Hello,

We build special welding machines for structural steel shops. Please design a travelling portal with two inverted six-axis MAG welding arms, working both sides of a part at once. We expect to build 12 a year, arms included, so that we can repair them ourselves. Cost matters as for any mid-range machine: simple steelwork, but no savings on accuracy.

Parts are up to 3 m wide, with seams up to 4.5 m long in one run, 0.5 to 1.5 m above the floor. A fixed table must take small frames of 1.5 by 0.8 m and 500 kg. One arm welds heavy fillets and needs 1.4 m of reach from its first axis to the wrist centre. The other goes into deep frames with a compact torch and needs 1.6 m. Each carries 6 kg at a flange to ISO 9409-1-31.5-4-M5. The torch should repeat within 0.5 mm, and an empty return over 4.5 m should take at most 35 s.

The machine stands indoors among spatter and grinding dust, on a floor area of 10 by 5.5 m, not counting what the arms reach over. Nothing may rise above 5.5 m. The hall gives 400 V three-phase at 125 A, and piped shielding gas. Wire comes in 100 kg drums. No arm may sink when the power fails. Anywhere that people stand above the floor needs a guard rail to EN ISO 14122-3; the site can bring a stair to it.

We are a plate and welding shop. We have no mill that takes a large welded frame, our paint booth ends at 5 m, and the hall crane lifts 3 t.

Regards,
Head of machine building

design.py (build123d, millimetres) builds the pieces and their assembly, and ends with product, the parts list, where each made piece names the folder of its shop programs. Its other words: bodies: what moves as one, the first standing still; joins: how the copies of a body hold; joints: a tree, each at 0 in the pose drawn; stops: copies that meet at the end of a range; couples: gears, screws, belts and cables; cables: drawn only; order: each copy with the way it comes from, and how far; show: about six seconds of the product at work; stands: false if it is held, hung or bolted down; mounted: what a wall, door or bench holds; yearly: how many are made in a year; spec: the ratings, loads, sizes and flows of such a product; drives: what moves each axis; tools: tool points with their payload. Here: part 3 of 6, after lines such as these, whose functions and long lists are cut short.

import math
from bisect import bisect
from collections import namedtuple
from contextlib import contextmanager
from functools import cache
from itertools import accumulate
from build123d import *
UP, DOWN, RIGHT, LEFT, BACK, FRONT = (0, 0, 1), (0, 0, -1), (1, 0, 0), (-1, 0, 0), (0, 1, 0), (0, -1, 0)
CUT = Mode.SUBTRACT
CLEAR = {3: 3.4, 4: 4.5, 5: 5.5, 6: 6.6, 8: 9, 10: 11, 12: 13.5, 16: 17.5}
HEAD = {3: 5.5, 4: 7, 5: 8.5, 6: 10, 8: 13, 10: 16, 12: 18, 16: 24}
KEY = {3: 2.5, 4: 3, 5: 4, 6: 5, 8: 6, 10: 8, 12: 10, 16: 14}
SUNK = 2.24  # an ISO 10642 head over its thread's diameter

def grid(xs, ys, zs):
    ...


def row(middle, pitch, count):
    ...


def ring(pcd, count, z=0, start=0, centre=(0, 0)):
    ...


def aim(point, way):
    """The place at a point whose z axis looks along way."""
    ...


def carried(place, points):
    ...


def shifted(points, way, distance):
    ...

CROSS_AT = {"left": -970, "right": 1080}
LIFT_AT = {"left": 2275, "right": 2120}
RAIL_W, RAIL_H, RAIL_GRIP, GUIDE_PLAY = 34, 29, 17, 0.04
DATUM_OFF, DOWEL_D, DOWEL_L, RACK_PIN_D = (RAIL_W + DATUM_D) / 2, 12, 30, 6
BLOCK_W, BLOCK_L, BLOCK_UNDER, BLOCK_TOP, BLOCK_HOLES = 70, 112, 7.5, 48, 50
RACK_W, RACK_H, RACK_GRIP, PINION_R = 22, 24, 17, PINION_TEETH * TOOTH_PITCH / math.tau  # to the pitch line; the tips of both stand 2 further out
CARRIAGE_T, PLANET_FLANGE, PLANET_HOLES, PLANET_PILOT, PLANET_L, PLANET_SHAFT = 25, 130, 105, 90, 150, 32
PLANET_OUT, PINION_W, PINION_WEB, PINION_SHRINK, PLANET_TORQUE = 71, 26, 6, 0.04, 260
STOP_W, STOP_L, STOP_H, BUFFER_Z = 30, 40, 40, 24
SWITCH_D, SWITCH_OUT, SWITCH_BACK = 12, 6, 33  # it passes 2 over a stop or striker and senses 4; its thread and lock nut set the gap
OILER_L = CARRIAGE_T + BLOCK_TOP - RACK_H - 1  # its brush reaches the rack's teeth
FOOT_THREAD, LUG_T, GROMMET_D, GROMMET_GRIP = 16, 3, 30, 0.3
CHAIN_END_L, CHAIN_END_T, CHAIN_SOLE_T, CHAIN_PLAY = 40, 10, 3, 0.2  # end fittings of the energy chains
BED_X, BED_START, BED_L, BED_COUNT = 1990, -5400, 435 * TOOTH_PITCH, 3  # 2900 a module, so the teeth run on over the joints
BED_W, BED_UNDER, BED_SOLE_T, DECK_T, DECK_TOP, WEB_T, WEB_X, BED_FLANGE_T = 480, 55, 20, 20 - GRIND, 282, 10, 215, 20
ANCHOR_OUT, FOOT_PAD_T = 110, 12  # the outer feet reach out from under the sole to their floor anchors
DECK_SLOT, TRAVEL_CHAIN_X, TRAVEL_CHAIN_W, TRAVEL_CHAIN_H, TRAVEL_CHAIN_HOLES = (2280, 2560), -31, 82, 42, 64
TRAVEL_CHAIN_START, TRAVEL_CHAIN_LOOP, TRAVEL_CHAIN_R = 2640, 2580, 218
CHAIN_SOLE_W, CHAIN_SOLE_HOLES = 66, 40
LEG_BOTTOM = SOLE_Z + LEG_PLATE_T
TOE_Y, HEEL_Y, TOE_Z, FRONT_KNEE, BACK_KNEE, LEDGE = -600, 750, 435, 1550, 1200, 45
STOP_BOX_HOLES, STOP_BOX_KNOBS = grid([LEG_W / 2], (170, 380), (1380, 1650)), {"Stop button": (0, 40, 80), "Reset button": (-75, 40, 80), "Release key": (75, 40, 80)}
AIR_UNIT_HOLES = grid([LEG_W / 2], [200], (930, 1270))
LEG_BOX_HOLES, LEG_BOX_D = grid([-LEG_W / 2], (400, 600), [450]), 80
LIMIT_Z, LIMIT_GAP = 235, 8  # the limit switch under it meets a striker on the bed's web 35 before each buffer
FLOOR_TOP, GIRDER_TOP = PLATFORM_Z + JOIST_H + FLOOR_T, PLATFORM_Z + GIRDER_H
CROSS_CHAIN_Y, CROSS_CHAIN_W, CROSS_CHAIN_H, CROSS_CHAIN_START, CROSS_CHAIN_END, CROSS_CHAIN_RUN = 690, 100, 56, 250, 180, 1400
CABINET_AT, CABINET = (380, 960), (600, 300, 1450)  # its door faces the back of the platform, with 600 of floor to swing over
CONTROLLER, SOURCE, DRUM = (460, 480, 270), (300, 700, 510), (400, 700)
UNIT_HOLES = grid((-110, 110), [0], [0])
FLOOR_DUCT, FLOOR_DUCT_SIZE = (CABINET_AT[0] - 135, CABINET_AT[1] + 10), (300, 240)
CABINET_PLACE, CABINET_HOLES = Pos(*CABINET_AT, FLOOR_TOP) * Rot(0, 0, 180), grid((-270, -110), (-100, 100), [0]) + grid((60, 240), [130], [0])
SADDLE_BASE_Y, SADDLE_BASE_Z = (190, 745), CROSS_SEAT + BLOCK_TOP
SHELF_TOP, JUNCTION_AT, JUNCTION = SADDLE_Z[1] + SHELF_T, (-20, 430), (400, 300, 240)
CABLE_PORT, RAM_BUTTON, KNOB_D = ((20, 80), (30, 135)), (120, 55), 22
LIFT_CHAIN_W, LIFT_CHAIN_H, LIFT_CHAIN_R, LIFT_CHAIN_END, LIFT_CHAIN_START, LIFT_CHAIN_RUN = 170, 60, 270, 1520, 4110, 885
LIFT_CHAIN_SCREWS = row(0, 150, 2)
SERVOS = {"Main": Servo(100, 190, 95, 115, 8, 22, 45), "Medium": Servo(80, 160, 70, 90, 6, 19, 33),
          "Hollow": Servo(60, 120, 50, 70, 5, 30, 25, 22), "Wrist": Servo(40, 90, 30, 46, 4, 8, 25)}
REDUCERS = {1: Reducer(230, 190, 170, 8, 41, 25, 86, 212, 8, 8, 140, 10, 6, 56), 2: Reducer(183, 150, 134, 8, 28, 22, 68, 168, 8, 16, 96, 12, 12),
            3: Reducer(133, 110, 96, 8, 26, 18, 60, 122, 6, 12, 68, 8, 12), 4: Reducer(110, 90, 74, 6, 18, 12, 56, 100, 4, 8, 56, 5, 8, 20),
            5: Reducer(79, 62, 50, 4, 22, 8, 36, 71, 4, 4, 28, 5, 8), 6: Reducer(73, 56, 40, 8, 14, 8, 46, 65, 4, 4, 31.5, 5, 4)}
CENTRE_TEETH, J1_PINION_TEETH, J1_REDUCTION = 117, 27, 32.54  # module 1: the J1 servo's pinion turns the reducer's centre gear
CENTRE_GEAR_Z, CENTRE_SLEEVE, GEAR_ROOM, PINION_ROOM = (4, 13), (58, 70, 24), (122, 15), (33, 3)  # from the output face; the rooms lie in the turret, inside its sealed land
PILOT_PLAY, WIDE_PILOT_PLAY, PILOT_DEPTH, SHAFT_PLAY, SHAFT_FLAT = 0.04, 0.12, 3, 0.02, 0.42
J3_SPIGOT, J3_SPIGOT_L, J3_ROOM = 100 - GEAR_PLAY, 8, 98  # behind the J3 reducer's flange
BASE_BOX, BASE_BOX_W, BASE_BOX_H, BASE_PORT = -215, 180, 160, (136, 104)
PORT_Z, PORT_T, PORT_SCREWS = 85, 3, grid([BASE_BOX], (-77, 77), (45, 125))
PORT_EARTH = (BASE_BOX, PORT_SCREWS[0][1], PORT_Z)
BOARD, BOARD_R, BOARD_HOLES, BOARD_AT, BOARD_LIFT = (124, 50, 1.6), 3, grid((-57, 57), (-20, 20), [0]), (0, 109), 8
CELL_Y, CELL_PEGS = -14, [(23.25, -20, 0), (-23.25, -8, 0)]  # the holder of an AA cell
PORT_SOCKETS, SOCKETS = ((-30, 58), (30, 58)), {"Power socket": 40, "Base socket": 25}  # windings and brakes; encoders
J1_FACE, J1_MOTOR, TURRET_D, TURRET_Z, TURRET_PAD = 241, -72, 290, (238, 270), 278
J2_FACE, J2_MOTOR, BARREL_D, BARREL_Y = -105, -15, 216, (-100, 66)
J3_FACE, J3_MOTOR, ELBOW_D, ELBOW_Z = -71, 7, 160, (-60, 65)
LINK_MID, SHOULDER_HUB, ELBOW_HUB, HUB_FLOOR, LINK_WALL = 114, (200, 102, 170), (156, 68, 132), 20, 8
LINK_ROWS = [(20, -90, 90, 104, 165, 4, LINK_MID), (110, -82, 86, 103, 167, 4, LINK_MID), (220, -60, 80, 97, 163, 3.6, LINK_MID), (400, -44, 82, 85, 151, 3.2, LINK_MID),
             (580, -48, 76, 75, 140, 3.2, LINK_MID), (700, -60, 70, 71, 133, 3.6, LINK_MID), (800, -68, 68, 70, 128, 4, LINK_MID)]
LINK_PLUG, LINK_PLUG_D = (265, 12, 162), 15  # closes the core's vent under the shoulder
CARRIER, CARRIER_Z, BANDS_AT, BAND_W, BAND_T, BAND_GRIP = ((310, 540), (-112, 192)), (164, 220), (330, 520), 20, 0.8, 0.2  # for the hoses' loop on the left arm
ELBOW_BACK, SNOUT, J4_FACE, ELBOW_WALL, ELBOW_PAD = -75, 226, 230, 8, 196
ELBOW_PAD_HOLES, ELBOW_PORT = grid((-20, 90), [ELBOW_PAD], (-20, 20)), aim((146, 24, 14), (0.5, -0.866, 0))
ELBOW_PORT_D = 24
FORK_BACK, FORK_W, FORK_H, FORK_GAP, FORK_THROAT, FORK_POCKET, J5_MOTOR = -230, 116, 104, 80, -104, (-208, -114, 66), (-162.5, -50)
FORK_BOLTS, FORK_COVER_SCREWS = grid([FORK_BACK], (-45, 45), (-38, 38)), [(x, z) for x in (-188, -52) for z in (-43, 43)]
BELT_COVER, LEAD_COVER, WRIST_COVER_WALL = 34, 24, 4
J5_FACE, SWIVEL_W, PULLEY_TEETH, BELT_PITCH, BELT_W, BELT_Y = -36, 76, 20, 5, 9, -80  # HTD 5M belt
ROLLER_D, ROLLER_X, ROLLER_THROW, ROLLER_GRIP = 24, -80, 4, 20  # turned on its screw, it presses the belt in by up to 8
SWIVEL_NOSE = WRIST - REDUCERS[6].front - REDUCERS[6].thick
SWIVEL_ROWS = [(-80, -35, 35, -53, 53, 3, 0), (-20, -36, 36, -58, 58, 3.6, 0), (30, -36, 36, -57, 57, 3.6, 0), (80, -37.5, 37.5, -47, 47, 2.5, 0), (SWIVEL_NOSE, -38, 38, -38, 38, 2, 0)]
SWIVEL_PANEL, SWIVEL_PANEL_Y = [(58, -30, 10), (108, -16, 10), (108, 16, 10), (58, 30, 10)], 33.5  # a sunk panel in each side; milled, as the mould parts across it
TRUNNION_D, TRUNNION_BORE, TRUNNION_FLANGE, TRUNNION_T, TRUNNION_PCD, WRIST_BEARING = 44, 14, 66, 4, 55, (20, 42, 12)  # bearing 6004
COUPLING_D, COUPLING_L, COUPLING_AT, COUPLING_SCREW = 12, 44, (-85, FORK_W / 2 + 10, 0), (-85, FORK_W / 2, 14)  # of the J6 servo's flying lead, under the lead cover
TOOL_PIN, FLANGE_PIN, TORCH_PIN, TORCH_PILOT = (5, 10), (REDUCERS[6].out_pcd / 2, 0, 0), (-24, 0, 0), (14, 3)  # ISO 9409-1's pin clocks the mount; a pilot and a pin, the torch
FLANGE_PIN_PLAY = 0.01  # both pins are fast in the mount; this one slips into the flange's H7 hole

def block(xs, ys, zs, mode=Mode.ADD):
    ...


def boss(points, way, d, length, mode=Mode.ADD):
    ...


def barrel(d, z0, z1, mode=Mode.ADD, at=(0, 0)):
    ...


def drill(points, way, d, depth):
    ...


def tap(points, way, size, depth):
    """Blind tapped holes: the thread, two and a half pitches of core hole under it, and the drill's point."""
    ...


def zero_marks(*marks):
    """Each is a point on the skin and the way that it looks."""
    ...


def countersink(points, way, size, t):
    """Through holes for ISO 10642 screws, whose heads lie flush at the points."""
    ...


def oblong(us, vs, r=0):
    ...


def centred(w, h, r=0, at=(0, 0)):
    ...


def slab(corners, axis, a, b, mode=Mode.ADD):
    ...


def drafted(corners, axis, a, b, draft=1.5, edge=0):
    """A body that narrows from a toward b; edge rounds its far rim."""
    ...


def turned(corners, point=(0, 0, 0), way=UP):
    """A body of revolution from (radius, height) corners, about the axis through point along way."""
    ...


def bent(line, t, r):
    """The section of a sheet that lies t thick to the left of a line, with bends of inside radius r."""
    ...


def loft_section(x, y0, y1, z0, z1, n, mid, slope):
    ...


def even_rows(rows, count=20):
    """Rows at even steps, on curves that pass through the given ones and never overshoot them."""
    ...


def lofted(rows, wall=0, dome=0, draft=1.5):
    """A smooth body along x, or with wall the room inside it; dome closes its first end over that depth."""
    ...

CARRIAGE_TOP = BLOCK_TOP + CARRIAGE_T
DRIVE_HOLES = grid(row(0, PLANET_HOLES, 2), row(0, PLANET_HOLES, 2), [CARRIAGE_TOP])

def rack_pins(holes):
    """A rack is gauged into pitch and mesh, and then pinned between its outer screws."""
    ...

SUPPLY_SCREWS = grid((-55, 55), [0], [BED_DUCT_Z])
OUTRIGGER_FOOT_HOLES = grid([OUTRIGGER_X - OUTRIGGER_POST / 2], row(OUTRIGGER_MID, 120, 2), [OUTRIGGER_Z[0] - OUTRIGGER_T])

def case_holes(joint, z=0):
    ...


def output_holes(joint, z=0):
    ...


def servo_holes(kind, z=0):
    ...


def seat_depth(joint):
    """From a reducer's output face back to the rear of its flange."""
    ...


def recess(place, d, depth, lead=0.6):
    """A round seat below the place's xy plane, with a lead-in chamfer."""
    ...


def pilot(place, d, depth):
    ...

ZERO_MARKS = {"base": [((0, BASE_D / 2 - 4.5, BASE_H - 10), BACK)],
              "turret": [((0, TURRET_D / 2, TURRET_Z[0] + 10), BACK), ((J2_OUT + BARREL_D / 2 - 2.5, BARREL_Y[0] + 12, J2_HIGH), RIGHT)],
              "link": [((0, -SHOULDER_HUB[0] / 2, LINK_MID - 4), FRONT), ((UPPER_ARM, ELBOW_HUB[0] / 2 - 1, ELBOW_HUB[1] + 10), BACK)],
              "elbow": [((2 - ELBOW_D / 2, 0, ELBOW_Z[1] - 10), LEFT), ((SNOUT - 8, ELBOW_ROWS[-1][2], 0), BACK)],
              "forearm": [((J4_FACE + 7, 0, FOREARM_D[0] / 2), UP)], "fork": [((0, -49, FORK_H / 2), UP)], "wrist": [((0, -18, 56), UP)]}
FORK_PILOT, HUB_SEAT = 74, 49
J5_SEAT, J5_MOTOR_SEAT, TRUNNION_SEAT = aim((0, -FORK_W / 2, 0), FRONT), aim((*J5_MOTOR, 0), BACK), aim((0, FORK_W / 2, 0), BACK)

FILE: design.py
TRUNNION_SCREWS = ring(TRUNNION_PCD, 4, 0, 45)
PULLEY_R, BELT_T = PULLEY_TEETH * BELT_PITCH / math.tau - 0.57, 1.7
ROLLER_SCREW = (ROLLER_X, -FORK_W / 2, round(PULLEY_R + BELT_T, 2) + ROLLER_D / 2 - ROLLER_THROW)


def fork_outline(inset=0):
    return [(FORK_BACK + inset, inset - FORK_H / 2, 8 - inset), (FORK_H / 2 - inset, inset - FORK_H / 2, FORK_H / 2 - inset - 0.5), (FORK_H / 2 - inset, FORK_H / 2 - inset, FORK_H / 2 - inset - 0.5), (FORK_BACK + inset, FORK_H / 2 - inset, 8 - inset)]


@cache
def fork_skin():
    side = [(FORK_BACK - 8, -FORK_H / 2 - 1.5), (FORK_H / 2 + 1.5, -FORK_H / 2 - 1.5, FORK_H / 2 + 1), (FORK_H / 2 + 1.5, FORK_H / 2 + 1.5, FORK_H / 2 + 1), (FORK_BACK - 8, FORK_H / 2 + 1.5)]
    with BuildPart() as part:
        for way in (1, -1):
            add(drafted(side, "y", 0, way * FORK_W / 2))
        block((FORK_BACK - 20, FORK_BACK), (-80, 80), (-80, 80), CUT)
    return part.part


@cache
def fork_gap():
    with BuildPart() as part:
        slab([(FORK_THROAT, -FORK_GAP / 2, 8), (80, -FORK_GAP / 2), (80, FORK_GAP / 2), (FORK_THROAT, FORK_GAP / 2, 8)], "z", -FORK_H, FORK_H)
    return part.part


@cache
def fork_pocket():
    with BuildPart() as part:
        slab(oblong(FORK_POCKET[:2], row(0, FORK_POCKET[2], 2), 10), "y", J5_MOTOR[1] + 2, FORK_W / 2 + 10)
    return part.part


def make_wrist_fork():
    with BuildPart() as part:
        add(fork_skin())
        add(turned([(0, 0), (FORK_PILOT / 2, 0), (FORK_PILOT / 2, PILOT_DEPTH - 0.5), (FORK_PILOT / 2 - 0.5, PILOT_DEPTH), (0, PILOT_DEPTH)], (FORK_BACK, 0, 0), LEFT))
        add([fork_gap(), fork_pocket()], mode=CUT)
        drill([(FORK_BACK - PILOT_DEPTH, 0, 0)], LEFT, 40, 30)
        tap(FORK_BOLTS, LEFT, 6, 15)
        pilot(J5_SEAT, REDUCERS[5].body, 22)
        tap(carried(J5_SEAT, case_holes(5)), FRONT, 4, 10)
        boss([J5_MOTOR_SEAT.position], BACK, 60, 4, CUT)
        pilot(J5_MOTOR_SEAT, SERVOS["Wrist"].pilot, 10)
        drill(carried(J5_MOTOR_SEAT, servo_holes("Wrist")), BACK, 4, 10)
        tap([ROLLER_SCREW], FRONT, 5, 12)
        recess(TRUNNION_SEAT, TRUNNION_D, 22)
        tap(carried(TRUNNION_SEAT, TRUNNION_SCREWS), BACK, 4, 10)
        for way in (FRONT, BACK):
            tap([(x, way[1] * FORK_W / 2, z) for x, z in FORK_COVER_SCREWS], way, 4, 10)
        tap([COUPLING_SCREW], BACK, 4, 10)
        zero_marks(*ZERO_MARKS["fork"])
    return part.part


COVER_GRIP = 14


@cache
def wrist_cover_skin(depth):
    with BuildPart() as part:
        add(drafted([(FORK_BACK, -FORK_H / 2, 20), *fork_outline()[1:3], (FORK_BACK, FORK_H / 2, 20)], "z", 0, depth, 3, 14))
    return part.part


@cache
def wrist_cover_room(depth):
    wall = WRIST_COVER_WALL
    with BuildPart() as part:
        add(drafted([(FORK_BACK + wall, wall - FORK_H / 2, 20 - wall), *fork_outline(wall)[1:3], (FORK_BACK + wall, FORK_H / 2 - wall, 20 - wall)], "z", 0, depth - wall, 3, 14 - wall))
        for x, y in FORK_COVER_SCREWS:
            add(drafted(centred(14, 24, 6.5, (x, y + math.copysign(5, y))), "z", 0, depth, -2), mode=CUT)
    return part.part


def wrist_cover(depth):  # bedded on liquid gasket
    with BuildPart() as part:
        add(wrist_cover_skin(depth))
        add(wrist_cover_room(depth), mode=CUT)
        drill([(x, y, 0) for x, y in FORK_COVER_SCREWS], DOWN, CLEAR[4], depth)
        boss([(x, y, COVER_GRIP) for x, y in FORK_COVER_SCREWS], UP, 8, depth, CUT)
    return part.part


def make_belt_cover():
    return wrist_cover(BELT_COVER)


def make_lead_cover():
    return wrist_cover(LEAD_COVER)


# The J5 reducer alone locates the wrist along its axis: the 6004's inner ring slides on the journal (g6), and the shoulder stands off it
TRUNNION_FLOAT = 1
TRUNNION_JOURNAL, TRUNNION_NECK, TRUNNION_SHOULDER = WRIST_BEARING[0] - 0.02, 25, (SWIVEL_W - FORK_W) / 2 + TRUNNION_FLOAT
JOURNAL_L = WRIST_BEARING[2] + TRUNNION_FLOAT


def make_wrist_trunnion():
    bore, journal, shoulder, body = TRUNNION_BORE / 2, TRUNNION_JOURNAL / 2, TRUNNION_SHOULDER, (TRUNNION_D - PILOT_PLAY) / 2
    end = shoulder - JOURNAL_L
    with BuildPart() as part:
        add(turned([(bore, TRUNNION_T - 1), (bore + 1, TRUNNION_T), (TRUNNION_FLANGE / 2, TRUNNION_T), (TRUNNION_FLANGE / 2, 0), (body, 0), (body, shoulder + 2.5), (body - 0.5, shoulder + 2),
                    (TRUNNION_NECK / 2, shoulder + 2), (TRUNNION_NECK / 2, shoulder), (journal, shoulder), (journal, end + 0.5), (journal - 0.5, end), (bore, end)]))
        drill(TRUNNION_SCREWS, DOWN, CLEAR[4], TRUNNION_T)
    return part.part


SWIVEL_SEAT, SWIVEL_BEARING_SEAT, J6_SEAT = aim((0, -SWIVEL_W / 2, 0), FRONT), aim((0, SWIVEL_W / 2, 0), BACK), aim((SWIVEL_NOSE, 0, 0), RIGHT)
SWIVEL_WEB, SWIVEL_WALL, SWIVEL_DOME, SWIVEL_BEARING_D = 8, 6, 42, WRIST_BEARING[1] - 0.02  # N7


@cache
def swivel_skin():
    with BuildPart() as part:
        add(lofted(SWIVEL_ROWS, dome=SWIVEL_DOME))
        boss([(0, -SWIVEL_W / 2, 0)], BACK, 66, SWIVEL_W)
    return part.part


@cache
def swivel_room():
    with BuildPart() as part:
        add(lofted(SWIVEL_ROWS, SWIVEL_WALL, SWIVEL_DOME))
        block((SWIVEL_NOSE - 18, SWIVEL_NOSE + 1), (-60, 60), (-60, 60), CUT)
        boss([(SWIVEL_NOSE + 10, 0, 0)], LEFT, REDUCERS[6].body - 6, 40)
        boss([(0, SWIVEL_W / 2, 0)], FRONT, 56, WRIST_BEARING[2] + 3, CUT)
        boss([(0, -SWIVEL_W / 2, 0)], BACK, 56, 12, CUT)
        for way in (1, -1):
            slab([(44, way * 34), (52, way * (SWIVEL_PANEL_Y - 5)), (SWIVEL_NOSE - 17, way * (SWIVEL_PANEL_Y - 5)), (SWIVEL_NOSE - 17, way * 34)], "z", -60, 60, CUT)
    return part.part


def make_wrist_housing():
    with BuildPart() as part:
        add(swivel_skin())
        add(swivel_room(), mode=CUT)
        pilot(SWIVEL_SEAT, REDUCERS[5].out, J5_FACE + SWIVEL_W / 2)
        drill(carried(SWIVEL_SEAT, output_holes(5)), FRONT, CLEAR[5], 14)
        recess(SWIVEL_BEARING_SEAT, SWIVEL_BEARING_D, WRIST_BEARING[2])
        drill([SWIVEL_BEARING_SEAT.position], BACK, 38, SWIVEL_W / 2 - J5_FACE - SWIVEL_WEB)
        for way in (1, -1):
            slab(SWIVEL_PANEL, "y", way * SWIVEL_PANEL_Y, way * SWIVEL_W, CUT)
        pilot(J6_SEAT, REDUCERS[6].body, 26)
        tap(carried(J6_SEAT, case_holes(6)), RIGHT, 4, 10)
        zero_marks(*ZERO_MARKS["wrist"])
    return part.part


def make_connector_plate():
    """x across the base, y along its axis, z outward."""
    with BuildPart() as part:
        slab(centred(BASE_BOX_W - 8, BASE_PORT[1] + 20, 8, (0, PORT_Z)), "z", 0, PORT_T)
        drill([(-y, z, 0) for _, y, z in (*PORT_SCREWS, PORT_EARTH)], DOWN, CLEAR[5], PORT_T)
        for at, d in zip(PORT_SOCKETS, SOCKETS.values()):
            drill([(*at, 0)], DOWN, d + 0.5, PORT_T)
        drill(carried(Pos(*BOARD_AT, 0), BOARD_HOLES), DOWN, 4.2, PORT_T)
    return part.part


def make_battery_board():
    with BuildPart() as part:
        slab(centred(*BOARD[:2], BOARD_R), "z", 0, BOARD[2])
        drill(BOARD_HOLES, DOWN, 3.2, BOARD[2])
        drill(CELL_PEGS, DOWN, 2.6, BOARD[2])
    return part.part


FEEDER_PLATE_T, FEEDER_PLATE = 8, oblong((-72, 216), (-58, 58), 10)
ARM_FEEDER_HOLES = grid((-58, 202), [ELBOW_PAD], (-44, 44))


def make_feeder_plate():
    with BuildPart() as part:
        slab(FEEDER_PLATE, "y", ELBOW_PAD, ELBOW_PAD + FEEDER_PLATE_T)
        drill(ELBOW_PAD_HOLES, FRONT, CLEAR[6], FEEDER_PLATE_T)
        drill(ARM_FEEDER_HOLES, FRONT, 8, FEEDER_PLATE_T)
    return part.part


# Bought parts, to their catalogue sizes
def make_screw(size, length, button=False):
    tip = min(0.12 * size, 0.6)
    crown = [(0.875 * size, 0), (0.875 * size, 0.1 * size), (0.72 * size, 0.33 * size), (0.4 * size, 0.55 * size), (0, 0.55 * size)] if button else [(HEAD[size] / 2, 0), (HEAD[size] / 2, size), (0, size)]
    with BuildPart() as part:
        add(turned([(0, -length), (size / 2 - tip, -length), (size / 2, tip - length), (size / 2, 0), *crown]))
        with BuildSketch(Plane.XY.offset(crown[-1][1])):
            RegularPolygon(KEY[size] * (0.4 if button else 0.5), 6, major_radius=False)
        extrude(amount=-size * (0.3 if button else 0.55), mode=CUT)
    return part.part


def make_sunk_screw(size, length):
    with BuildPart() as part:
        add(turned([(0, -length), (size / 2 - 0.6, -length), (size / 2, 0.6 - length), (size / 2, -0.62 * size), (SUNK * size / 2, 0), (0, 0)]))
        with BuildSketch():
            RegularPolygon(KEY[size] * 0.375, 6, major_radius=False)
        extrude(amount=-size * 0.38, mode=CUT)
    return part.part


def make_set_screw(size, length):
    with BuildPart() as part:
        barrel(size, -length, 0)
        with BuildSketch():
            RegularPolygon(size / 4, 6, major_radius=False)
        extrude(amount=-round(0.6 * size), mode=CUT)
    return part.part


def make_nut(d, flats, h):
    with BuildPart() as part:
        with BuildSketch():
            RegularPolygon(flats / 2, 6, major_radius=False)
            Circle(d / 2, mode=CUT)
        extrude(amount=h)
    return part.part


def make_nylon_nut():
    with BuildPart() as part:
        add(make_nut(8, 13, 6.8))
        add(turned([(4, 6.8), (6.1, 6.8), (5.2, 9.2), (4, 9.2)]))
    return part.part


def make_turned(*corners):
    with BuildPart() as part:
        add(turned(corners))
    return part.part


def make_ring(bore, d, z0, z1):
    return make_turned(*oblong((bore / 2, d / 2), (z0, z1)))


def make_dowel(d=DOWEL_D, length=DOWEL_L):
    r, lead = d / 2, d / 12
    return make_turned((0, 0), (r - lead, 0), (r, lead), (r, length - lead), (r - lead, length), (0, length))


def make_levelling_foot(anchor=False):
    with BuildPart() as part:
        add(turned([(0, 0), (50, 0), (50, FOOT_PAD_T), (26, FOOT_PAD_T), (16, 26), (FOOT_THREAD / 2, 26), (FOOT_THREAD / 2, 90), (0, 90)]))
        with BuildSketch(Plane.XY.offset(BED_UNDER - 15)):
            RegularPolygon(12, 6, major_radius=False)
        extrude(amount=15)
        if anchor:
            slab(oblong((0, ANCHOR_OUT + 22), (-25, 25), 20), "z", 0, FOOT_PAD_T)
            drill([(ANCHOR_OUT, 0, FOOT_PAD_T)], UP, CLEAR[16], FOOT_PAD_T)
    return part.part


def make_buffer(d, stud):
    return make_turned((0, -1.5 * stud), (stud / 2, -1.5 * stud), (stud / 2, 0), (d / 2, 0), (d / 2, d, d / 8), (0, d))


def make_home_switch():
    return make_turned((0, -CARRIAGE_T - SWITCH_OUT), (SWITCH_D / 2, -CARRIAGE_T - SWITCH_OUT), (SWITCH_D / 2, 0), (9.5, 0), (9.5, 4), (5, 4), (5, SWITCH_BACK), (0, SWITCH_BACK))


def make_cable_liner():
    return make_ring(REDUCERS[1].bore - 6, REDUCERS[1].bore + GROMMET_GRIP, J1_FACE - REDUCERS[1].length - 2, TURRET_Z[1])


def make_sleeve_fitting():
    return make_ring(19.2, ELBOW_PORT_D + GROMMET_GRIP, -12, 16)


def make_link_plug():
    r = (LINK_PLUG_D + GROMMET_GRIP) / 2
    return make_turned((0, -LINK_WALL), (r, -LINK_WALL), (r, 0), (r + 5, 0), (r + 3, 2), (0, 2))


def make_lead_coupling():
    foot = Vector(COUPLING_SCREW) - Vector(COUPLING_AT)
    with BuildPart() as part:
        boss([(-COUPLING_L / 2, 0, 0)], RIGHT, COUPLING_D, COUPLING_L)
        block((-6, 6), (foot.Y, 0), (-4, 4))
        block((-6, 6), (foot.Y, foot.Y + 4), (0, foot.Z + 6))
        drill([tuple(foot)], FRONT, CLEAR[4], 4)
    return part.part


CLAMP_H = 24


def make_hose_clamp():
    with BuildPart() as part:
        slab(centred(70, 30, 4), "z", 0, CLAMP_H)
        drill(grid((-20, 20), [15], [CLAMP_H / 2]), BACK, 15, 30)
        drill([(0, 0, 0)], DOWN, CLEAR[6], CLAMP_H)
    return part.part


def link_wrap(x, out):
    """The upper arm's body over a band's width, grown by out."""
    rows, sections = even_rows(LINK_ROWS), []
    for at in row(x, BAND_W, 2):
        k = bisect([r[0] for r in rows], at)
        share = (at - rows[k - 1][0]) / (rows[k][0] - rows[k - 1][0])
        _, y0, y1, z0, z1, *form = (a + (b - a) * share for a, b in zip(rows[k - 1], rows[k]))
        sections.append(loft_section(at, y0 - out, y1 + out, z0 - out, z1 + out, *form, math.tan(math.radians(1.5))))
    return Solid.make_loft(sections)


def make_carrier_band(x):  # the worm screw that draws it tight is left out
    with BuildPart() as part:
        add(link_wrap(x, BAND_T - BAND_GRIP))
        add(link_wrap(x, -BAND_GRIP), mode=CUT)
    return part.part


def make_hose_carrier():
    (x0, x1), (y0, y1), (floor, rim) = *CARRIER, CARRIER_Z
    with BuildPart() as part:
        slab(bent([(y0, rim), (y0, floor), (y1, floor), (y1, rim)], 3, 6), "x", x0, x1)
        for y in row((y0 + y1) / 2, 60, 2):
            block((x0, x1), row(y, 12, 2), (floor + 3, floor + 18))
        for x in BANDS_AT:
            block(row(x, BAND_W - 4, 2), (-10, 40), (LINK_MID + 10, floor))
            add(link_wrap(x, BAND_T - BAND_GRIP), mode=CUT)
    return part.part


def make_lubricator():
    return make_turned((0, -OILER_L), (4, -OILER_L), (4, -14), (5, -14), (5, 0), (12, 0), (30, 20), (30, 110, 8), (0, 110))


def lug_end(size):
    """Where the lead enters a lug's barrel."""
    return 6 * size, 0, size


def make_lug(size):
    length, _, r = lug_end(size)
    with BuildPart() as part:
        slab(oblong((-1.2 * size, 2.5 * size), row(0, 2.4 * size, 2), size), "z", 0, LUG_T)
        boss([lug_end(size)], LEFT, 2 * r - 1, length - 2 * size)
        drill([(0, 0, 0)], DOWN, CLEAR[size], LUG_T)
    return part.part


def make_grommet():
    r = (GROMMET_D + GROMMET_GRIP) / 2
    return make_turned((9, -8), (r, -8), (r, 0), (r + 5, 0), (r + 5, 3), (9, 3))


def rail_section(play=0):
    half = [(RAIL_W / 2 + play, 0), (RAIL_W / 2 + play, 9), (12 + play, 13), (12 + play, 17), (RAIL_W / 2 + play, 21), (RAIL_W / 2 + play, RAIL_H + play)]
    return half + [(-x, z) for x, z in half[::-1]]


def make_rail(length, holes):
    with BuildPart() as part:
        slab(rail_section(), "y", -length / 2, length / 2)
        drill(grid([0], holes, [RAIL_H]), UP, CLEAR[8], RAIL_H)
        drill(grid([0], holes, [RAIL_H]), UP, 14, RAIL_H - RAIL_GRIP)
    return part.part


BLOCK_THREADS = grid(row(0, BLOCK_HOLES, 2), row(0, BLOCK_HOLES, 2), [BLOCK_TOP])


def make_guide_block():
    with BuildPart() as part:
        block(row(0, BLOCK_W, 2), (-40, 40), (BLOCK_UNDER, BLOCK_TOP))
        block(row(0, BLOCK_W - 2, 2), row(0, BLOCK_L, 2), (BLOCK_UNDER, BLOCK_TOP - 2))
        slab(rail_section(GUIDE_PLAY), "y", -BLOCK_L, BLOCK_L, CUT)
        drill(BLOCK_THREADS, UP, 8, 13)
    return part.part


def make_rack(length, holes):
    with BuildPart() as part:
        block(row(0, RACK_W, 2), row(0, length, 2), (0, RACK_H))
        drill(grid([0], holes, [RACK_H]), UP, CLEAR[6], RACK_H)
        drill(grid([0], holes, [RACK_H]), UP, 11, RACK_H - RACK_GRIP)
        drill(grid([0], rack_pins(holes), [RACK_H]), UP, RACK_PIN_D, RACK_H)
    return part.part


def keyed(d, z0, z1, mode=Mode.ADD):
    """A shaft end with its flat, or the bore that takes it."""
    with BuildSketch(Plane.XY.offset(z0)) as section:
        Circle(d / 2)
        with Locations((d * (SHAFT_FLAT + 0.5), 0)):
            Rectangle(d, d, mode=CUT)
    extrude(section.sketch, z1 - z0, mode=mode)


SHAFT_END = PLANET_OUT - PINION_WEB


def make_pinion():
    """Shrunk on the shaft's flat, and screwed to its end through the web."""
    with BuildPart() as part:
        barrel(2 * PINION_R - 1, PLANET_OUT - PINION_W, PLANET_OUT)
        keyed(PLANET_SHAFT - PINION_SHRINK, PLANET_OUT - PINION_W, SHAFT_END, CUT)
        countersink([(0, 0, PLANET_OUT)], UP, 8, PINION_WEB)
    return part.part


def clipped_square(side, cut):
    h = side / 2
    return [(h, cut - h), (h, h - cut), (h - cut, h), (cut - h, h), (-h, h - cut), (-h, cut - h), (cut - h, -h), (h - cut, -h)]


def servo_body(s):
    """Square, with its corners relieved for the flange screws."""
    return clipped_square(s.frame, s.frame - math.sqrt(2) * (s.pcd / 2 - HEAD[s.bolt] / 2 - 0.7))


def servo_zones(s):
    """Where the flange, the winding, the brake and the encoder end."""
    return [-round(s.length * share) for share in (0.06, 0.62, 0.82, 1)]


def servo_plug(kind, turned_to=None):
    """Where the hybrid power, brake and encoder lead plugs in, and the way that it leaves."""
    s = SERVOS[kind]
    if turned_to:
        return (15 * turned_to[0], s.frame / 2 + 13, sum(servo_zones(s)[1:3]) / 2), turned_to
    return ((0, s.frame / 2 + 13, servo_zones(s)[2]) if s.frame >= 80 else (0, 0.75 * s.bore, -s.length)), DOWN


def make_servo_stator(kind):
    s = SERVOS[kind]
    flange, winding, _, _ = servo_zones(s)
    with BuildPart() as part:
        slab(clipped_square(s.frame, s.frame - math.sqrt(2) * (s.pcd / 2 + s.bolt * 0.95)), "z", flange, 0)
        slab(servo_body(s), "z", winding, flange)
        barrel(s.pilot, 0, PILOT_DEPTH)
        barrel(s.frame * 0.56, winding + 8, flange - 8, CUT)
        barrel(s.shaft + 0.06, winding, PILOT_DEPTH, CUT)
        drill(servo_holes(kind), UP, CLEAR[s.bolt], -flange)
    return part.part


def make_servo_rotor(kind):
    s = SERVOS[kind]
    flange, winding, brake, end = servo_zones(s)
    with BuildPart() as part:
        barrel(s.shaft, brake - 7, 5)
        keyed(s.shaft, 5, s.out)
        barrel(s.frame * 0.56 - 1, winding + 8.1, flange - 8.1)
        barrel(s.frame * 0.66, winding - 8, winding - 4)
        barrel(s.frame * 0.55, brake - 7, brake - 5)
        if s.bore:
            barrel(s.bore, end, s.out, CUT)
    return part.part


def make_servo_brake(kind):
    s = SERVOS[kind]
    _, winding, brake, _ = servo_zones(s)
    with BuildPart() as part:
        slab(servo_body(s), "z", brake, winding)
        if s.frame >= 80:
            slab(oblong((-15, 15), (s.frame / 2 - 2, s.frame / 2 + 26), 5), "z", brake, winding)
        barrel(s.frame * 0.7, winding - 8.3, winding - 3.7, CUT)
        barrel(s.shaft + 1, brake, winding, CUT)
    return part.part


def make_servo_encoder(kind):
    s = SERVOS[kind]
    _, _, brake, end = servo_zones(s)
    with BuildPart() as part:
        add(turned([(s.frame * 0.32, brake), (s.frame * 0.42, brake), (s.frame * 0.42, end, s.frame / 12), (s.bore / 2, end), (s.bore / 2, brake - 9), (s.frame * 0.32, brake - 9)]))
    return part.part


def input_hub(kind, z, tip_d, tip):
    """The hub that a servo's shaft slides into with its flat, and the pinion on it. The servo's flange lies at z."""
    s = SERVOS[kind]
    barrel(s.shaft + 8, z + 6, z + s.out + 3)
    barrel(tip_d, z + s.out + 3, tip)
    keyed(s.shaft + SHAFT_PLAY, z + 6, z + s.out, CUT)


def make_planetary_case():
    main = SERVOS["Main"]
    with BuildPart() as part:
        slab(clipped_square(PLANET_FLANGE, 6), "z", -12, 0)
        barrel(PLANET_PILOT, 0, 8)
        barrel(110, 35 - PLANET_L, -12)
        slab(clipped_square(main.frame, 8), "z", -PLANET_L, 35 - PLANET_L)
        barrel(main.pilot + PILOT_PLAY, -PLANET_L, 4 - PLANET_L, CUT)
        barrel(main.shaft + 9, -PLANET_L, -80, CUT)
        barrel(86, -85.1, -24.9, CUT)
        barrel(PLANET_SHAFT + 4.06, -30, 8, CUT)
        drill(shifted(DRIVE_HOLES, DOWN, CARRIAGE_TOP), UP, CLEAR[8], 12)
        drill(servo_holes("Main", -PLANET_L), DOWN, main.bolt, 18)
    return part.part


def make_planetary_carrier():
    with BuildPart() as part:
        barrel(84, -85, -25)
        barrel(PLANET_SHAFT + 4, -25, PLANET_OUT - PINION_W)
        keyed(PLANET_SHAFT, PLANET_OUT - PINION_W, SHAFT_END)
        drill([(0, 0, SHAFT_END)], UP, 8, 22)
        barrel(17, -85, -58, CUT)
    return part.part


def make_planetary_sun():
    with BuildPart() as part:
        input_hub("Main", -PLANET_L, 16, -58.5)
    return part.part


# Where each reducer's servo stands, in the reducer's frame
MOTOR_AT = {1: Pos(J1_MOTOR, 0, TURRET_PAD - J1_FACE) * Rot(0, 180, 0), 2: Pos(0, 0, J2_FACE - J2_MOTOR), 3: Pos(0, 0, J3_FACE - J3_MOTOR), 4: Pos(0, 0, -REDUCERS[4].length), 6: Pos(0, 0, -REDUCERS[6].length)}
MOTORS = {1: "Medium", 2: "Main", 3: "Medium", 4: "Hollow", 5: "Wrist", 6: "Wrist"}
OUTPUT_END = {1: 86, 2: 68, 3: 38, 4: 38, 5: 27, 6: 34}
OUTPUT_THREAD = {2: 20, 3: 16, 4: 10, 5: 9, 6: 9}
STUB_D, STUB_END = 8, BELT_Y - J5_FACE - 7


def reducer_grooves(joint):
    """(bore, outside, z0, z1) of the lip seal and of the main bearing."""
    r = REDUCERS[joint]
    wall = (r.body - r.out) / 2
    seal = -r.nose - wall * 0.6
    return (r.out, r.out + wall, seal, -r.nose), (r.out - wall, r.out + wall, seal - 2 - wall * 1.5, seal - 2)


def make_reducer_case(joint):  # the O-rings on its faces come with it and are left out
    r, s = REDUCERS[joint], SERVOS[MOTORS[joint]]
    with BuildPart() as part:
        barrel(r.body, -seat_depth(joint), -r.nose)
        barrel(r.out if joint == 3 else r.body, -r.length, -seat_depth(joint))
        if joint == 3:
            barrel(J3_SPIGOT, -seat_depth(3) - J3_SPIGOT_L, -seat_depth(3))
        barrel(r.flange, -seat_depth(joint), -r.front)
        barrel(r.out + 0.08, -OUTPUT_END[joint] - 0.1, 0, CUT)
        for _, d, z0, z1 in reducer_grooves(joint):
            barrel(d, z0, z1, CUT)
        drill(case_holes(joint, -r.front), UP, CLEAR[r.bolt], r.thick)
        if joint > 2:
            barrel(s.shaft + 8.08, -r.length, 0, CUT)
        if joint in (4, 6):
            barrel(s.pilot + PILOT_PLAY, -r.length, PILOT_DEPTH + 0.5 - r.length, CUT)
            drill(servo_holes(MOTORS[joint], -r.length), DOWN, s.bolt, 10)
    return part.part


def make_reducer_output(joint):
    r, s = REDUCERS[joint], SERVOS[MOTORS[joint]]
    bore, _, z0, z1 = reducer_grooves(joint)[1]
    with BuildPart() as part:
        add(turned([(r.bore / 2, 0), (r.out / 2 - 0.5, 0), (r.out / 2, -0.5), (r.out / 2, z1 + 0.04), (bore / 2 - 0.04, z1 + 0.04), (bore / 2 - 0.04, z0 - 0.04), (r.out / 2, z0 - 0.04),
                    (r.out / 2, -OUTPUT_END[joint]), (r.bore / 2, -OUTPUT_END[joint])]))
        if joint == 1:
            drill(output_holes(1), UP, CLEAR[r.out_bolt], r.length)
            barrel(CENTRE_SLEEVE[1] + 0.08, -CENTRE_SLEEVE[2] - 0.1, 0, CUT)
        else:
            drill(output_holes(joint), UP, r.out_bolt, OUTPUT_THREAD[joint])
            barrel(s.shaft + 9, -OUTPUT_END[joint], -12, CUT)
        if joint == 6:  # ISO 9409-1-31.5-4-M5
            barrel(20, -4, 0, CUT)
            drill([FLANGE_PIN], UP, TOOL_PIN[0] + FLANGE_PIN_PLAY, 6)
    return part.part


def make_reducer_input(joint):
    kind = MOTORS[joint]
    with BuildPart() as part:
        if joint == 5:
            barrel(SERVOS[kind].shaft + 8, -REDUCERS[5].length - 1, -12.5)
            keyed(STUB_D, STUB_END, -REDUCERS[5].length - 1)
        elif joint == 1:
            face = TURRET_PAD - J1_FACE
            barrel(J1_PINION_TEETH - 0.5, 6, face - CENTRE_GEAR_Z[0])
            keyed(SERVOS[kind].shaft + SHAFT_PLAY, 6, SERVOS[kind].out, CUT)
        else:
            input_hub(kind, MOTOR_AT[joint].position.Z, SERVOS[kind].shaft + 7.9, -12.5)
        if joint == 4:
            barrel(SERVOS[kind].bore, -80, 0, CUT)
    return part.part


def make_centre_gear():
    """The wheel over the output face, drawn to its pitch circle, and the sleeve that runs in the reducer's bearings and turns its cranks."""
    bore, sleeve, depth = CENTRE_SLEEVE
    with BuildPart() as part:
        barrel(CENTRE_TEETH - 0.5, *CENTRE_GEAR_Z)
        barrel(sleeve, -depth, CENTRE_GEAR_Z[0])
        barrel(bore, -depth, CENTRE_GEAR_Z[1], CUT)
    return part.part


LEAD_TUBE_L = REDUCERS[4].length + SERVOS["Hollow"].length + 3


def make_lead_tube():
    """It is fast in the J4 output and turns with the forearm, so the wrist's leads never touch the motor's shaft."""
    r = REDUCERS[4].bore / 2 + 0.02
    return make_turned((r - 1, 0), (r, 0), (r, -LEAD_TUBE_L), (r - 1, -LEAD_TUBE_L, 0.8))


def make_reducer_seal(joint):
    return make_ring(*reducer_grooves(joint)[0])


def make_main_bearing(joint):
    return make_ring(*reducer_grooves(joint)[1])


SET_SCREW_L, PULLEY_HUB, PULLEY_HUB_D = 5, 20, 18


def pulley_screw(hub):
    """The mouth of the thread over the shaft's flat, in the hub or between two teeth, and its depth."""
    mouth = (PULLEY_HUB_D / 2, 0, 7 - hub) if hub else (PULLEY_R - 2, 0, 0)
    return mouth, mouth[0] - STUB_D * SHAFT_FLAT


def make_pulley(hub):
    with BuildPart() as part:
        barrel(2 * PULLEY_R, -BELT_W / 2 - 0.5, BELT_W / 2 + 0.5)
        drill(ring(2 * PULLEY_R - 1.2, PULLEY_TEETH, BELT_W), UP, 3.1, 2 * BELT_W)
        for way in (1, -1):
            barrel(2 * PULLEY_R + 5, way * (BELT_W / 2 + 0.5), way * (BELT_W / 2 + 1.5))
        if hub:
            barrel(PULLEY_HUB_D, -hub, -BELT_W / 2 - 1.5)
        keyed(STUB_D + SHAFT_PLAY, -30, 30, CUT)
        mouth, depth = pulley_screw(hub)
        drill(shifted([mouth], RIGHT, 2), RIGHT, 3, depth + 3)
    return part.part


def make_tension_roller():
    """About its screw, z away from the fork."""
    middle, at = -BELT_Y - FORK_W / 2, (0, ROLLER_THROW)
    with BuildPart() as part:
        barrel(16, 0, middle, at=at)
        barrel(ROLLER_D, *row(middle, BELT_W + 1, 2), at=at)
        barrel(CLEAR[5], 0, ROLLER_GRIP, CUT)
        barrel(9, ROLLER_GRIP, 2 * middle, CUT)
    return part.part


def make_wrist_belt():
    with BuildPart() as part:
        with BuildSketch(Plane.XY.offset(-BELT_W / 2)):
            with Locations((J5_MOTOR[0] / 2, 0)):
                SlotCenterToCenter(-J5_MOTOR[0], 2 * (PULLEY_R + BELT_T))
                SlotCenterToCenter(-J5_MOTOR[0], 2 * PULLEY_R, mode=CUT)
        extrude(amount=BELT_W)
    return part.part


def energy_chain(start, centre, r, end, w, h, cheek=16):
    """A link band in the y-z plane, w wide: from start along z = 0 to the bend of outside radius r at y = centre, and back to end, a point (y, z) of its outer face."""
    reach = Vector(end[0] - centre, end[1] - r)
    sweep = math.atan2(reach.Y, reach.X) % math.tau - math.acos(r / reach.length) + math.pi / 2
    lower, arc, upper = centre - start, sweep * r, math.sqrt(reach.length ** 2 - r * r)

    def station(s):
        turn = min(max(s - lower, 0), arc) / r
        past = min(s - lower, 0) + max(s - lower - arc, 0)
        return Pos(0, centre, r) * Rot(math.degrees(turn), 0, 0) * Pos(0, past, -r)

    def band(outer, inner):
        marks = [[tuple((station(s) * Pos(0, 0, depth)).position)[1:] for s in (0, lower, lower + arc / 2, lower + arc, lower + arc + upper)] for depth in (outer, inner)]
        with BuildSketch(Plane.YZ) as side:
            with BuildLine():
                for m in marks:
                    Line(m[0], m[1])
                    ThreePointArc(*m[1:4])
                    Line(m[3], m[4])
                Line(marks[0][0], marks[1][0])
                Line(marks[0][4], marks[1][4])
            make_face()
        return side.sketch

    length = lower + arc + upper
    links = [station(s) for s in row(length / 2, 1.6 * h, int((length - 100) / (1.6 * h)))]
    with BuildPart() as part:
        extrude(band(0, h), w / 2, both=True)
        extrude(band(4, h - 4), w / 2 - cheek, both=True, mode=CUT)
        with Locations(*(link * Pos(x, 0, h / 2) for link in links for x in ([0] if w < 150 else row(0, 76, 2)))):
            Box(min(w - 2 * cheek - 4, 50), h * 0.7, h + 8, mode=CUT)
    return part.part


TRAVEL_CHAIN_END, TRAVEL_CHEEK = (HEEL_Y + 150, 260), 6

TRAVEL_CHAIN_Z = DECK_TOP + CHAIN_SOLE_T + CHAIN_PLAY
TRAVEL_CHAIN_FROM = BED_START + BED_L + TRAVEL_CHAIN_START - 40


def make_travel_chain():
    shoe = LEG_BOTTOM - TRAVEL_CHAIN_Z
    with BuildPart() as part:
        add(energy_chain(TRAVEL_CHAIN_FROM, TRAVEL_CHAIN_LOOP, TRAVEL_CHAIN_R, TRAVEL_CHAIN_END, TRAVEL_CHAIN_W, TRAVEL_CHAIN_H, TRAVEL_CHEEK))
        block(row(0, TRAVEL_CHAIN_W, 2), (HEEL_Y + 16, HEEL_Y + 70), (shoe, shoe + 10))
        for x in (-TRAVEL_CHAIN_W / 2, TRAVEL_CHAIN_W / 2 - TRAVEL_CHEEK):
            slab([(HEEL_Y + 70, shoe), (TRAVEL_CHAIN_END[0] + 60, TRAVEL_CHAIN_END[1] - 20), (TRAVEL_CHAIN_END[0], TRAVEL_CHAIN_END[1] - 20), (HEEL_Y + 46, shoe + 10), (HEEL_Y + 46, shoe)], "x", x, x + TRAVEL_CHEEK)
        drill(grid(row(0, TRAVEL_CHAIN_HOLES, 2), [HEEL_Y + 28], [shoe + 10]), UP, CLEAR[6], 10)
    return part.part


def make_travel_chain_end():
    with BuildPart() as part:
        block(row(0, CHAIN_SOLE_W, 2), row(0, CHAIN_END_L, 2), (0, CHAIN_SOLE_T))
        countersink(grid(row(0, CHAIN_SOLE_HOLES, 2), [0], [CHAIN_SOLE_T]), UP, 4, CHAIN_SOLE_T)
    return part.part


def end_threads(w):
    return grid(row(0, w - 20, 2), [0], [0])


def make_chain_end(w, h):
    with BuildPart() as part:
        block(row(0, w + 10, 2), row(0, CHAIN_END_L, 2), (0, CHAIN_END_T + h))
        block(row(0, w + 2 * CHAIN_PLAY, 2), row(0, CHAIN_END_L, 2), (CHAIN_END_T, CHAIN_END_T + h), CUT)
        drill(end_threads(w), DOWN, 6, CHAIN_END_T)
    return part.part


CROSS_CHAIN_R = (SADDLE_BASE_Z - CHAIN_END_T - CHAIN_PLAY - GIRDER_TOP) / 2


def cross_chain_end(side):
    return abs(CROSS_AT[side]) - CROSS_CHAIN_END


def cross_chain_loop(side):
    return (CROSS_CHAIN_RUN + CROSS_CHAIN_START + cross_chain_end(side)) / 2


def make_cross_chain(side):
    start = CROSS_CHAIN_START - 40
    with BuildPart() as part:
        add(energy_chain(start, cross_chain_loop(side), CROSS_CHAIN_R, (cross_chain_end(side), 2 * CROSS_CHAIN_R), CROSS_CHAIN_W, CROSS_CHAIN_H))
        drill(grid(row(0, 80, 2), [start + 20], [CROSS_CHAIN_H]), UP, CLEAR[6], CROSS_CHAIN_H)
        drill(grid(row(0, 80, 2), [start + 20], [CROSS_CHAIN_H]), UP, 11, CROSS_CHAIN_H - 10)
    return part.part


def lift_chain_ends(side):
    return LIFT_CHAIN_START - 40, LIFT_AT[side] + LIFT_CHAIN_END - 40


def lift_chain_loop(side):
    return (sum(lift_chain_ends(side)) + LIFT_CHAIN_RUN) / 2


LIFT_CHAIN_THREADS = grid(LIFT_CHAIN_SCREWS, [LIFT_CHAIN_START - 20], [LIFT_CHAIN_H])


def make_lift_chain(side):
    start, end = lift_chain_ends(side)
    with BuildPart() as part:
        add(energy_chain(start, lift_chain_loop(side), LIFT_CHAIN_R, (end, 2 * LIFT_CHAIN_R), LIFT_CHAIN_W, LIFT_CHAIN_H))
        drill(LIFT_CHAIN_THREADS, UP, 6, 16)
    return part.part


def casing(size, r, holes=UNIT_HOLES, thread=8):
    """A closed housing that stands on z = 0, tapped from below."""
    slab(centred(*size[:2], r), "z", 0, size[2])
    drill(holes, DOWN, thread, 2 * thread)


def louvres(w, y, zs):
    with Locations(*((0, y, z) for z in zs)):
        Box(w, 8, 8, mode=CUT)


def make_arm_controller():
    with BuildPart() as part:
        casing(CONTROLLER, 10)
        louvres(380, CONTROLLER[1] / 2, row(130, 25, 7))
    return part.part


def make_power_source():
    with BuildPart() as part:
        casing(SOURCE, 30)
        louvres(200, SOURCE[1] / 2, row(250, 35, 9))
    return part.part


def make_wire_drum():
    with BuildPart() as part:
        add(turned([(0, 0), (DRUM[0] / 2, 0), (DRUM[0] / 2, DRUM[1] - 150), (25, DRUM[1]), (0, DRUM[1])]))
        drill(UNIT_HOLES, DOWN, 8, 16)
        drill([(0, 0, DRUM[1])], UP, 20, 20)
    return part.part


DRUM_FEEDER_H = 130


def make_drum_feeder():
    with BuildPart() as part:
        slab(centred(110, 80, 12), "z", 0, DRUM_FEEDER_H)
        boss([(0, -40, DRUM_FEEDER_H / 2)], FRONT, 60, 70)
        barrel(20, -18, 0)
    return part.part


# The cabinet has its door toward -y and is set down turned round; handle and lamp are in the wall that faces the beam
CABINET_WALL, CABINET_DOOR, CABINET_PANEL, PANEL_NUT, DOOR_STUD, PLINTH = 2, 20, 110, 8, (220, 330), 200
DOOR_SCREWS = grid(row(0, CABINET[0] - 30, 2), [CABINET_DOOR - CABINET[1] / 2], (300, 1200))
DOOR_KNOBS = {"Main switch": (85, 1070), "Fault lamp": (30, 1195)}

# The switchgear on the cabinet's panel, and what hangs on its sides
MODULES = {"Servo amplifier": (70, 190, 200), "Power supply": (110, 125, 125), "Safety relay": (90, 115, 100), "Motion controller": (120, 100, 100), "Contactor": (105, 140, 130),
           "Main breaker": (90, 100, 130), "Large breaker": (54, 70, 90), "Small breaker": (54, 70, 90), "Earth bar": (170, 20, 20),
           "Braking resistor": (80, 45, 330), "Filter fan": (150, 60, 150), "Outlet filter": (150, 25, 150)}
Module = namedtuple("Module", "name x z")
MAIN_BREAKER, EARTH_BAR, SUPPLY = Module("Main breaker", *DOOR_KNOBS["Main switch"]), Module("Earth bar", 130, 320), Module("Power supply", 180, 810)
RELAY, MOTION, CONTACTORS = Module("Safety relay", -225, 1340), Module("Motion controller", -95, 1340), [Module("Contactor", x, MAIN_BREAKER.z) for x in (-50, -190)]
SWITCHED, UNSWITCHED = ("right source", "left source", "right axes", "left axes"), ("right controller", "left controller", "24 V")
BREAKERS = {branch: Module("Large breaker" if "source" in branch else "Small breaker", x, SUPPLY.z) for branch, x in zip(SWITCHED + UNSWITCHED, row(-82, 56, 7))}
AMPLIFIERS = {axis: Module("Servo amplifier", x, 520) for axis, x in zip(("right lift", "right cross", "left cross", "left lift", "right travel", "left travel"), row(-45, 80, 6))}
SWITCHGEAR = [MAIN_BREAKER, EARTH_BAR, RELAY, MOTION, SUPPLY, *CONTACTORS, *BREAKERS.values(), *AMPLIFIERS.values()]
WallUnit = namedtuple("WallUnit", "name out y z")
FAN, OUTLET, VENT_D = WallUnit("Filter fan", -1, 0, 420), WallUnit("Outlet filter", 1, 0, 1280), 120
RESISTORS = {side: WallUnit("Braking resistor", 1, y, 700) for side, y in (("left", 60), ("right", -50))}
WALL_UNITS = [FAN, OUTLET, *RESISTORS.values()]

# Each cable leaves by a gland of its own in the floor over the plinth
Gland, FRONT_ROW, MIDDLE_ROW, BACK_ROW = namedtuple("Gland", "x y d"), -105, 15, 70
GLANDS = {"mains": Gland(265, 60, 30), "gate": Gland(30, FRONT_ROW, 10), "stop box": Gland(60, FRONT_ROW, 10), "earth": Gland(180, BACK_ROW, 9),
          "left earth": Gland(130, BACK_ROW, 6), "right earth": Gland(90, BACK_ROW, 6)}
for side, start in (("left", 110), ("right", -250)):
    GLANDS.update({f"{side} {use}": Gland(start + 35 * k, FRONT_ROW, d) for k, (use, d) in enumerate((("source", 20), ("controller", 14), ("stop", 6), ("bus", 7), ("signals", 8)))})
    GLANDS.update({f"{side} {axis}": Gland(AMPLIFIERS[f"{side} {axis}"].x, MIDDLE_ROW, 14) for axis in ("travel", "cross", "lift")})
    GLANDS.update({f"{side} {use}": Gland(AMPLIFIERS[f"{side} {axis}"].x, MIDDLE_ROW - 60, d) for use, axis, d in (("home", "travel", 5), ("resistor", "lift", 8))})


def module_screws(name, x=0, y=0, z=0):
    return grid([x], [y], row(z, MODULES[name][2] + 20, 2))


PANEL_HOLES = [p for name, x, z in SWITCHGEAR for p in module_screws(name, x, CABINET_PANEL, z)]
WALL_HOLES = {way: [p for name, out, y, z in WALL_UNITS if out == way[0] for p in module_screws(name, out * CABINET[0] / 2, y, z)] for way in (LEFT, RIGHT)}


def make_cabinet():
    w, d, h = CABINET
    with BuildPart() as part:
        block(row(0, w, 2), (CABINET_DOOR - d / 2, d / 2), (0, h))
        block(row(0, w - 2 * CABINET_WALL, 2), (-d / 2, d / 2 - CABINET_WALL), (PLINTH + 3, h - CABINET_WALL), CUT)
        block(row(0, w - 2 * CABINET_WALL, 2), (CABINET_DOOR + CABINET_WALL - d / 2, d / 2 - CABINET_WALL), (12, PLINTH), CUT)
        slab(oblong((-120, 125), (20, PLINTH - 15), 10), "x", -w, w, CUT)
        slab(centred(*FLOOR_DUCT_SIZE, 10, (CABINET_AT[0] - FLOOR_DUCT[0], CABINET_AT[1] - FLOOR_DUCT[1] + 4)), "z", 0, 12, CUT)
        for x, y, size in GLANDS.values():
            barrel(size + 10, PLINTH, PLINTH + 18, at=(x, y))
            barrel(size + 0.2, PLINTH, PLINTH + 18, CUT, (x, y))
        block(row(0, w - 2, 2), (CABINET_PANEL, CABINET_PANEL + 3), (PLINTH + 60, h - 20))
        boss(PANEL_HOLES, BACK, 9, PANEL_NUT)
        drill([(x, CABINET_PANEL, z) for x, z in DOOR_KNOBS.values()], FRONT, 60, 3)
        drill([(x, d / 2, z) for x, z in DOOR_KNOBS.values()], BACK, KNOB_D + 0.5, CABINET_WALL)
        block(row(0, w, 2), (d / 2, d / 2 + 20), (h - 12, h))
        for way, holes in WALL_HOLES.items():
            boss(shifted(holes, way, -PANEL_NUT), way, 9, PANEL_NUT)
            drill(holes, way, 5, PANEL_NUT)
        for _, out, y, z in (FAN, OUTLET):
            drill([(out * w / 2, y, z)], (out, 0, 0), VENT_D, CABINET_WALL)
        boss(DOOR_SCREWS, BACK, 30, 16)
        drill(DOOR_SCREWS, FRONT, 6, 16)
        drill(CABINET_HOLES, DOWN, 8, 12)
        drill(PANEL_HOLES, FRONT, 5, PANEL_NUT)
    return part.part


def make_cabinet_door():
    w, d, h = CABINET
    with BuildPart() as part:
        block(row(0, w, 2), (-d / 2, CABINET_DOOR - d / 2), (PLINTH, h))
        block(row(0, w - 2 * CABINET_WALL, 2), (CABINET_WALL - d / 2, 0), (PLINTH + CABINET_WALL, h - CABINET_WALL), CUT)
        boss(DOOR_SCREWS, FRONT, 16, CABINET_DOOR)
        boss([(DOOR_STUD[0], CABINET_WALL - d / 2, DOOR_STUD[1])], BACK, 8, 16)
        drill(DOOR_SCREWS, BACK, CLEAR[6], CABINET_DOOR)
    return part.part


def make_module(name):
    w, d, h = MODULES[name]
    with BuildPart() as part:
        block(row(0, w, 2), (-d, 0), row(0, h, 2))
        block(row(0, w, 2), (-3, 0), row(0, h + 40, 2))
        drill(module_screws(name), BACK, CLEAR[5], 3)
        if name == MAIN_BREAKER.name:  # its shaft reaches back through the panel to the handle
            boss([(0, 0, 0)], BACK, 10, CABINET[1] / 2 - CABINET_PANEL - KNOB_BACK)
        if name in (FAN.name, OUTLET.name):
            drill([(0, 0, 0)], BACK, VENT_D, d - 3)
            louvres(VENT_D - 30, -d, row(0, 16, 6))
    return part.part


def make_panel_knob(d):
    return make_turned((0, -KNOB_BACK), (KNOB_D / 2, -KNOB_BACK), (KNOB_D / 2, 0), (d / 2 - 4, 0), (d / 2 - 4, 14), (d / 2, 14), (d / 2, 32, 9), (0, 32))


def make_junction_box():
    with BuildPart() as part:
        casing(JUNCTION, 12)
        block(*(row(0, size + 8, 2) for size in JUNCTION[:2]), (JUNCTION[2] - 25, JUNCTION[2] + 2))
    return part.part


def wall_box(w, h, d, holes):
    """A housing on the plane z = 0, with a back plate that its screws go through."""
    slab(centred(w, h, 10), "z", 0, d)
    slab(oblong(*((min(-size / 2, min(p[k] for p in holes) - 12), max(size / 2, max(p[k] for p in holes) + 12)) for k, size in enumerate((w, h))), 4), "z", 0, 4)
    drill(holes, DOWN, CLEAR[6], 4)


def on_wall(holes, way):
    """The place in the middle of holes on an upright wall, with y upward, and the holes seen from it."""
    place = Plane(origin=sum((Vector(p) for p in holes), Vector()) / len(holes), x_dir=Vector(UP).cross(Vector(way)), z_dir=way).location
    return place, carried(place.inverse(), holes)


def make_stop_box():
    with BuildPart() as part:
        wall_box(240, 230, 80, on_wall(STOP_BOX_HOLES, RIGHT)[1])
        slab(centred(232, 222, 6), "z", 4, 72, CUT)
        drill(STOP_BOX_KNOBS.values(), UP, KNOB_D, 8)
        drill([(120, 40, 20)], RIGHT, 11, 4)
        with Locations(*((0, y, 80) for y in row(-55, 22, 4))):
            Box(160, 8, 6, mode=CUT)
    return part.part


def make_air_unit():
    with BuildPart() as part:
        wall_box(110, 300, 40, on_wall(AIR_UNIT_HOLES, RIGHT)[1])
        for y, length in ((20, 110), (-130, 120)):
            boss([(0, y, 55)], BACK, 60, length)
    return part.part


def make_leg_box():
    with BuildPart() as part:
        slab([(-190, -45), (150, -45), (150, 95, 15), (20, 95, 40), (-100, 285, 30), (-190, 285, 30)], "z", 0, LEG_BOX_D)
        barrel(64, LEG_BOX_D, LEG_BOX_D + 8, at=(-140, 220))  # the isolator, in reach from the floor
        slab(centred(60, 16, 6, (-140, 220)), "z", LEG_BOX_D, LEG_BOX_D + 28)
        drill(on_wall(LEG_BOX_HOLES, RIGHT)[1], DOWN, CLEAR[6], LEG_BOX_D)
        drill(shifted(on_wall(LEG_BOX_HOLES, RIGHT)[1], UP, LEG_BOX_D), UP, 13, LEG_BOX_D - 4)
    return part.part


def make_hose_reel():
    with BuildPart() as part:
        block((-60, 60), (-40, 40), (0, 8))
        block((-20, 20), (-25, 25), (8, 130))
        add(turned([(0, -70), (70, -70, 20), (112, -45, 20), (112, 45, 20), (70, 70, 20), (0, 70)], (20, 0, 215), BACK))
        boss([(110, -30, 295)], BACK, 70, 60)
        block((-120, -60), (-25, 25), (140, 220))
        drill(grid((-40, 40), [0], [8]), UP, CLEAR[8], 8)
    return part.part


def make_cam_switch():
    with BuildPart() as part:
        slab(centred(110, 90, 12), "z", -70, 0)
        block((-30, 30), (-72, 72), (-4, 0))
        x, _, z = OUTRIGGER_FOOT_HOLES[0]
        boss([(0, 0, LIMIT_Z - z)], LEFT, 30, x - WEB_X - WEB_T / 2 - STOP_H - LIMIT_GAP)
        drill(grid([0], (-60, 60), [0]), UP, CLEAR[6], 4)
    return part.part


INLETS = {"Supply socket": 80, "Gas inlet": 30}


def make_inlet(name):
    d = INLETS[name]
    with BuildPart() as part:
        slab(centred(132, 84, 10), "z", 0, 4)
        add(turned([(0, 4), (d / 2, 4), (d / 2, 70, 4), (d / 2 - 7, 70), (d / 2 - 7, 20), (0, 20)]))
        drill([(x, 0, 4) for x, _, _ in SUPPLY_SCREWS], UP, CLEAR[6], 4)
    return part.part


SOCKET_BACK, SOCKET_FRONT, KNOB_BACK = 14, 24, 20


def make_base_socket(name):
    r = SOCKETS[name] / 2
    return make_turned((0, -SOCKET_BACK), (r, -SOCKET_BACK), (r, 0), (r + 3.5, 0), (r + 3.5, 4), (r + 0.5, 4), (r + 0.5, SOCKET_FRONT), (0, SOCKET_FRONT))


def make_column_feeder():
    with BuildPart() as part:
        slab(oblong((-130, 130), (0, 380), 25), "y", -100, 110)
        slab(oblong((-175, -60), (60, 500), 30), "y", -90, 40)
        with Locations(*((x, -100, 190) for x in row(30, 40, 4))):
            Box(14, 12, 300, mode=CUT)
        boss([(-110, -90, 330), (-110, -90, 420)], FRONT, 50, 20)
        drill(grid((-70, 70), [0], [0]), DOWN, 8, 16)
    return part.part


ARM_FEEDER_AXIS, BALANCER_STUD = 62, 15
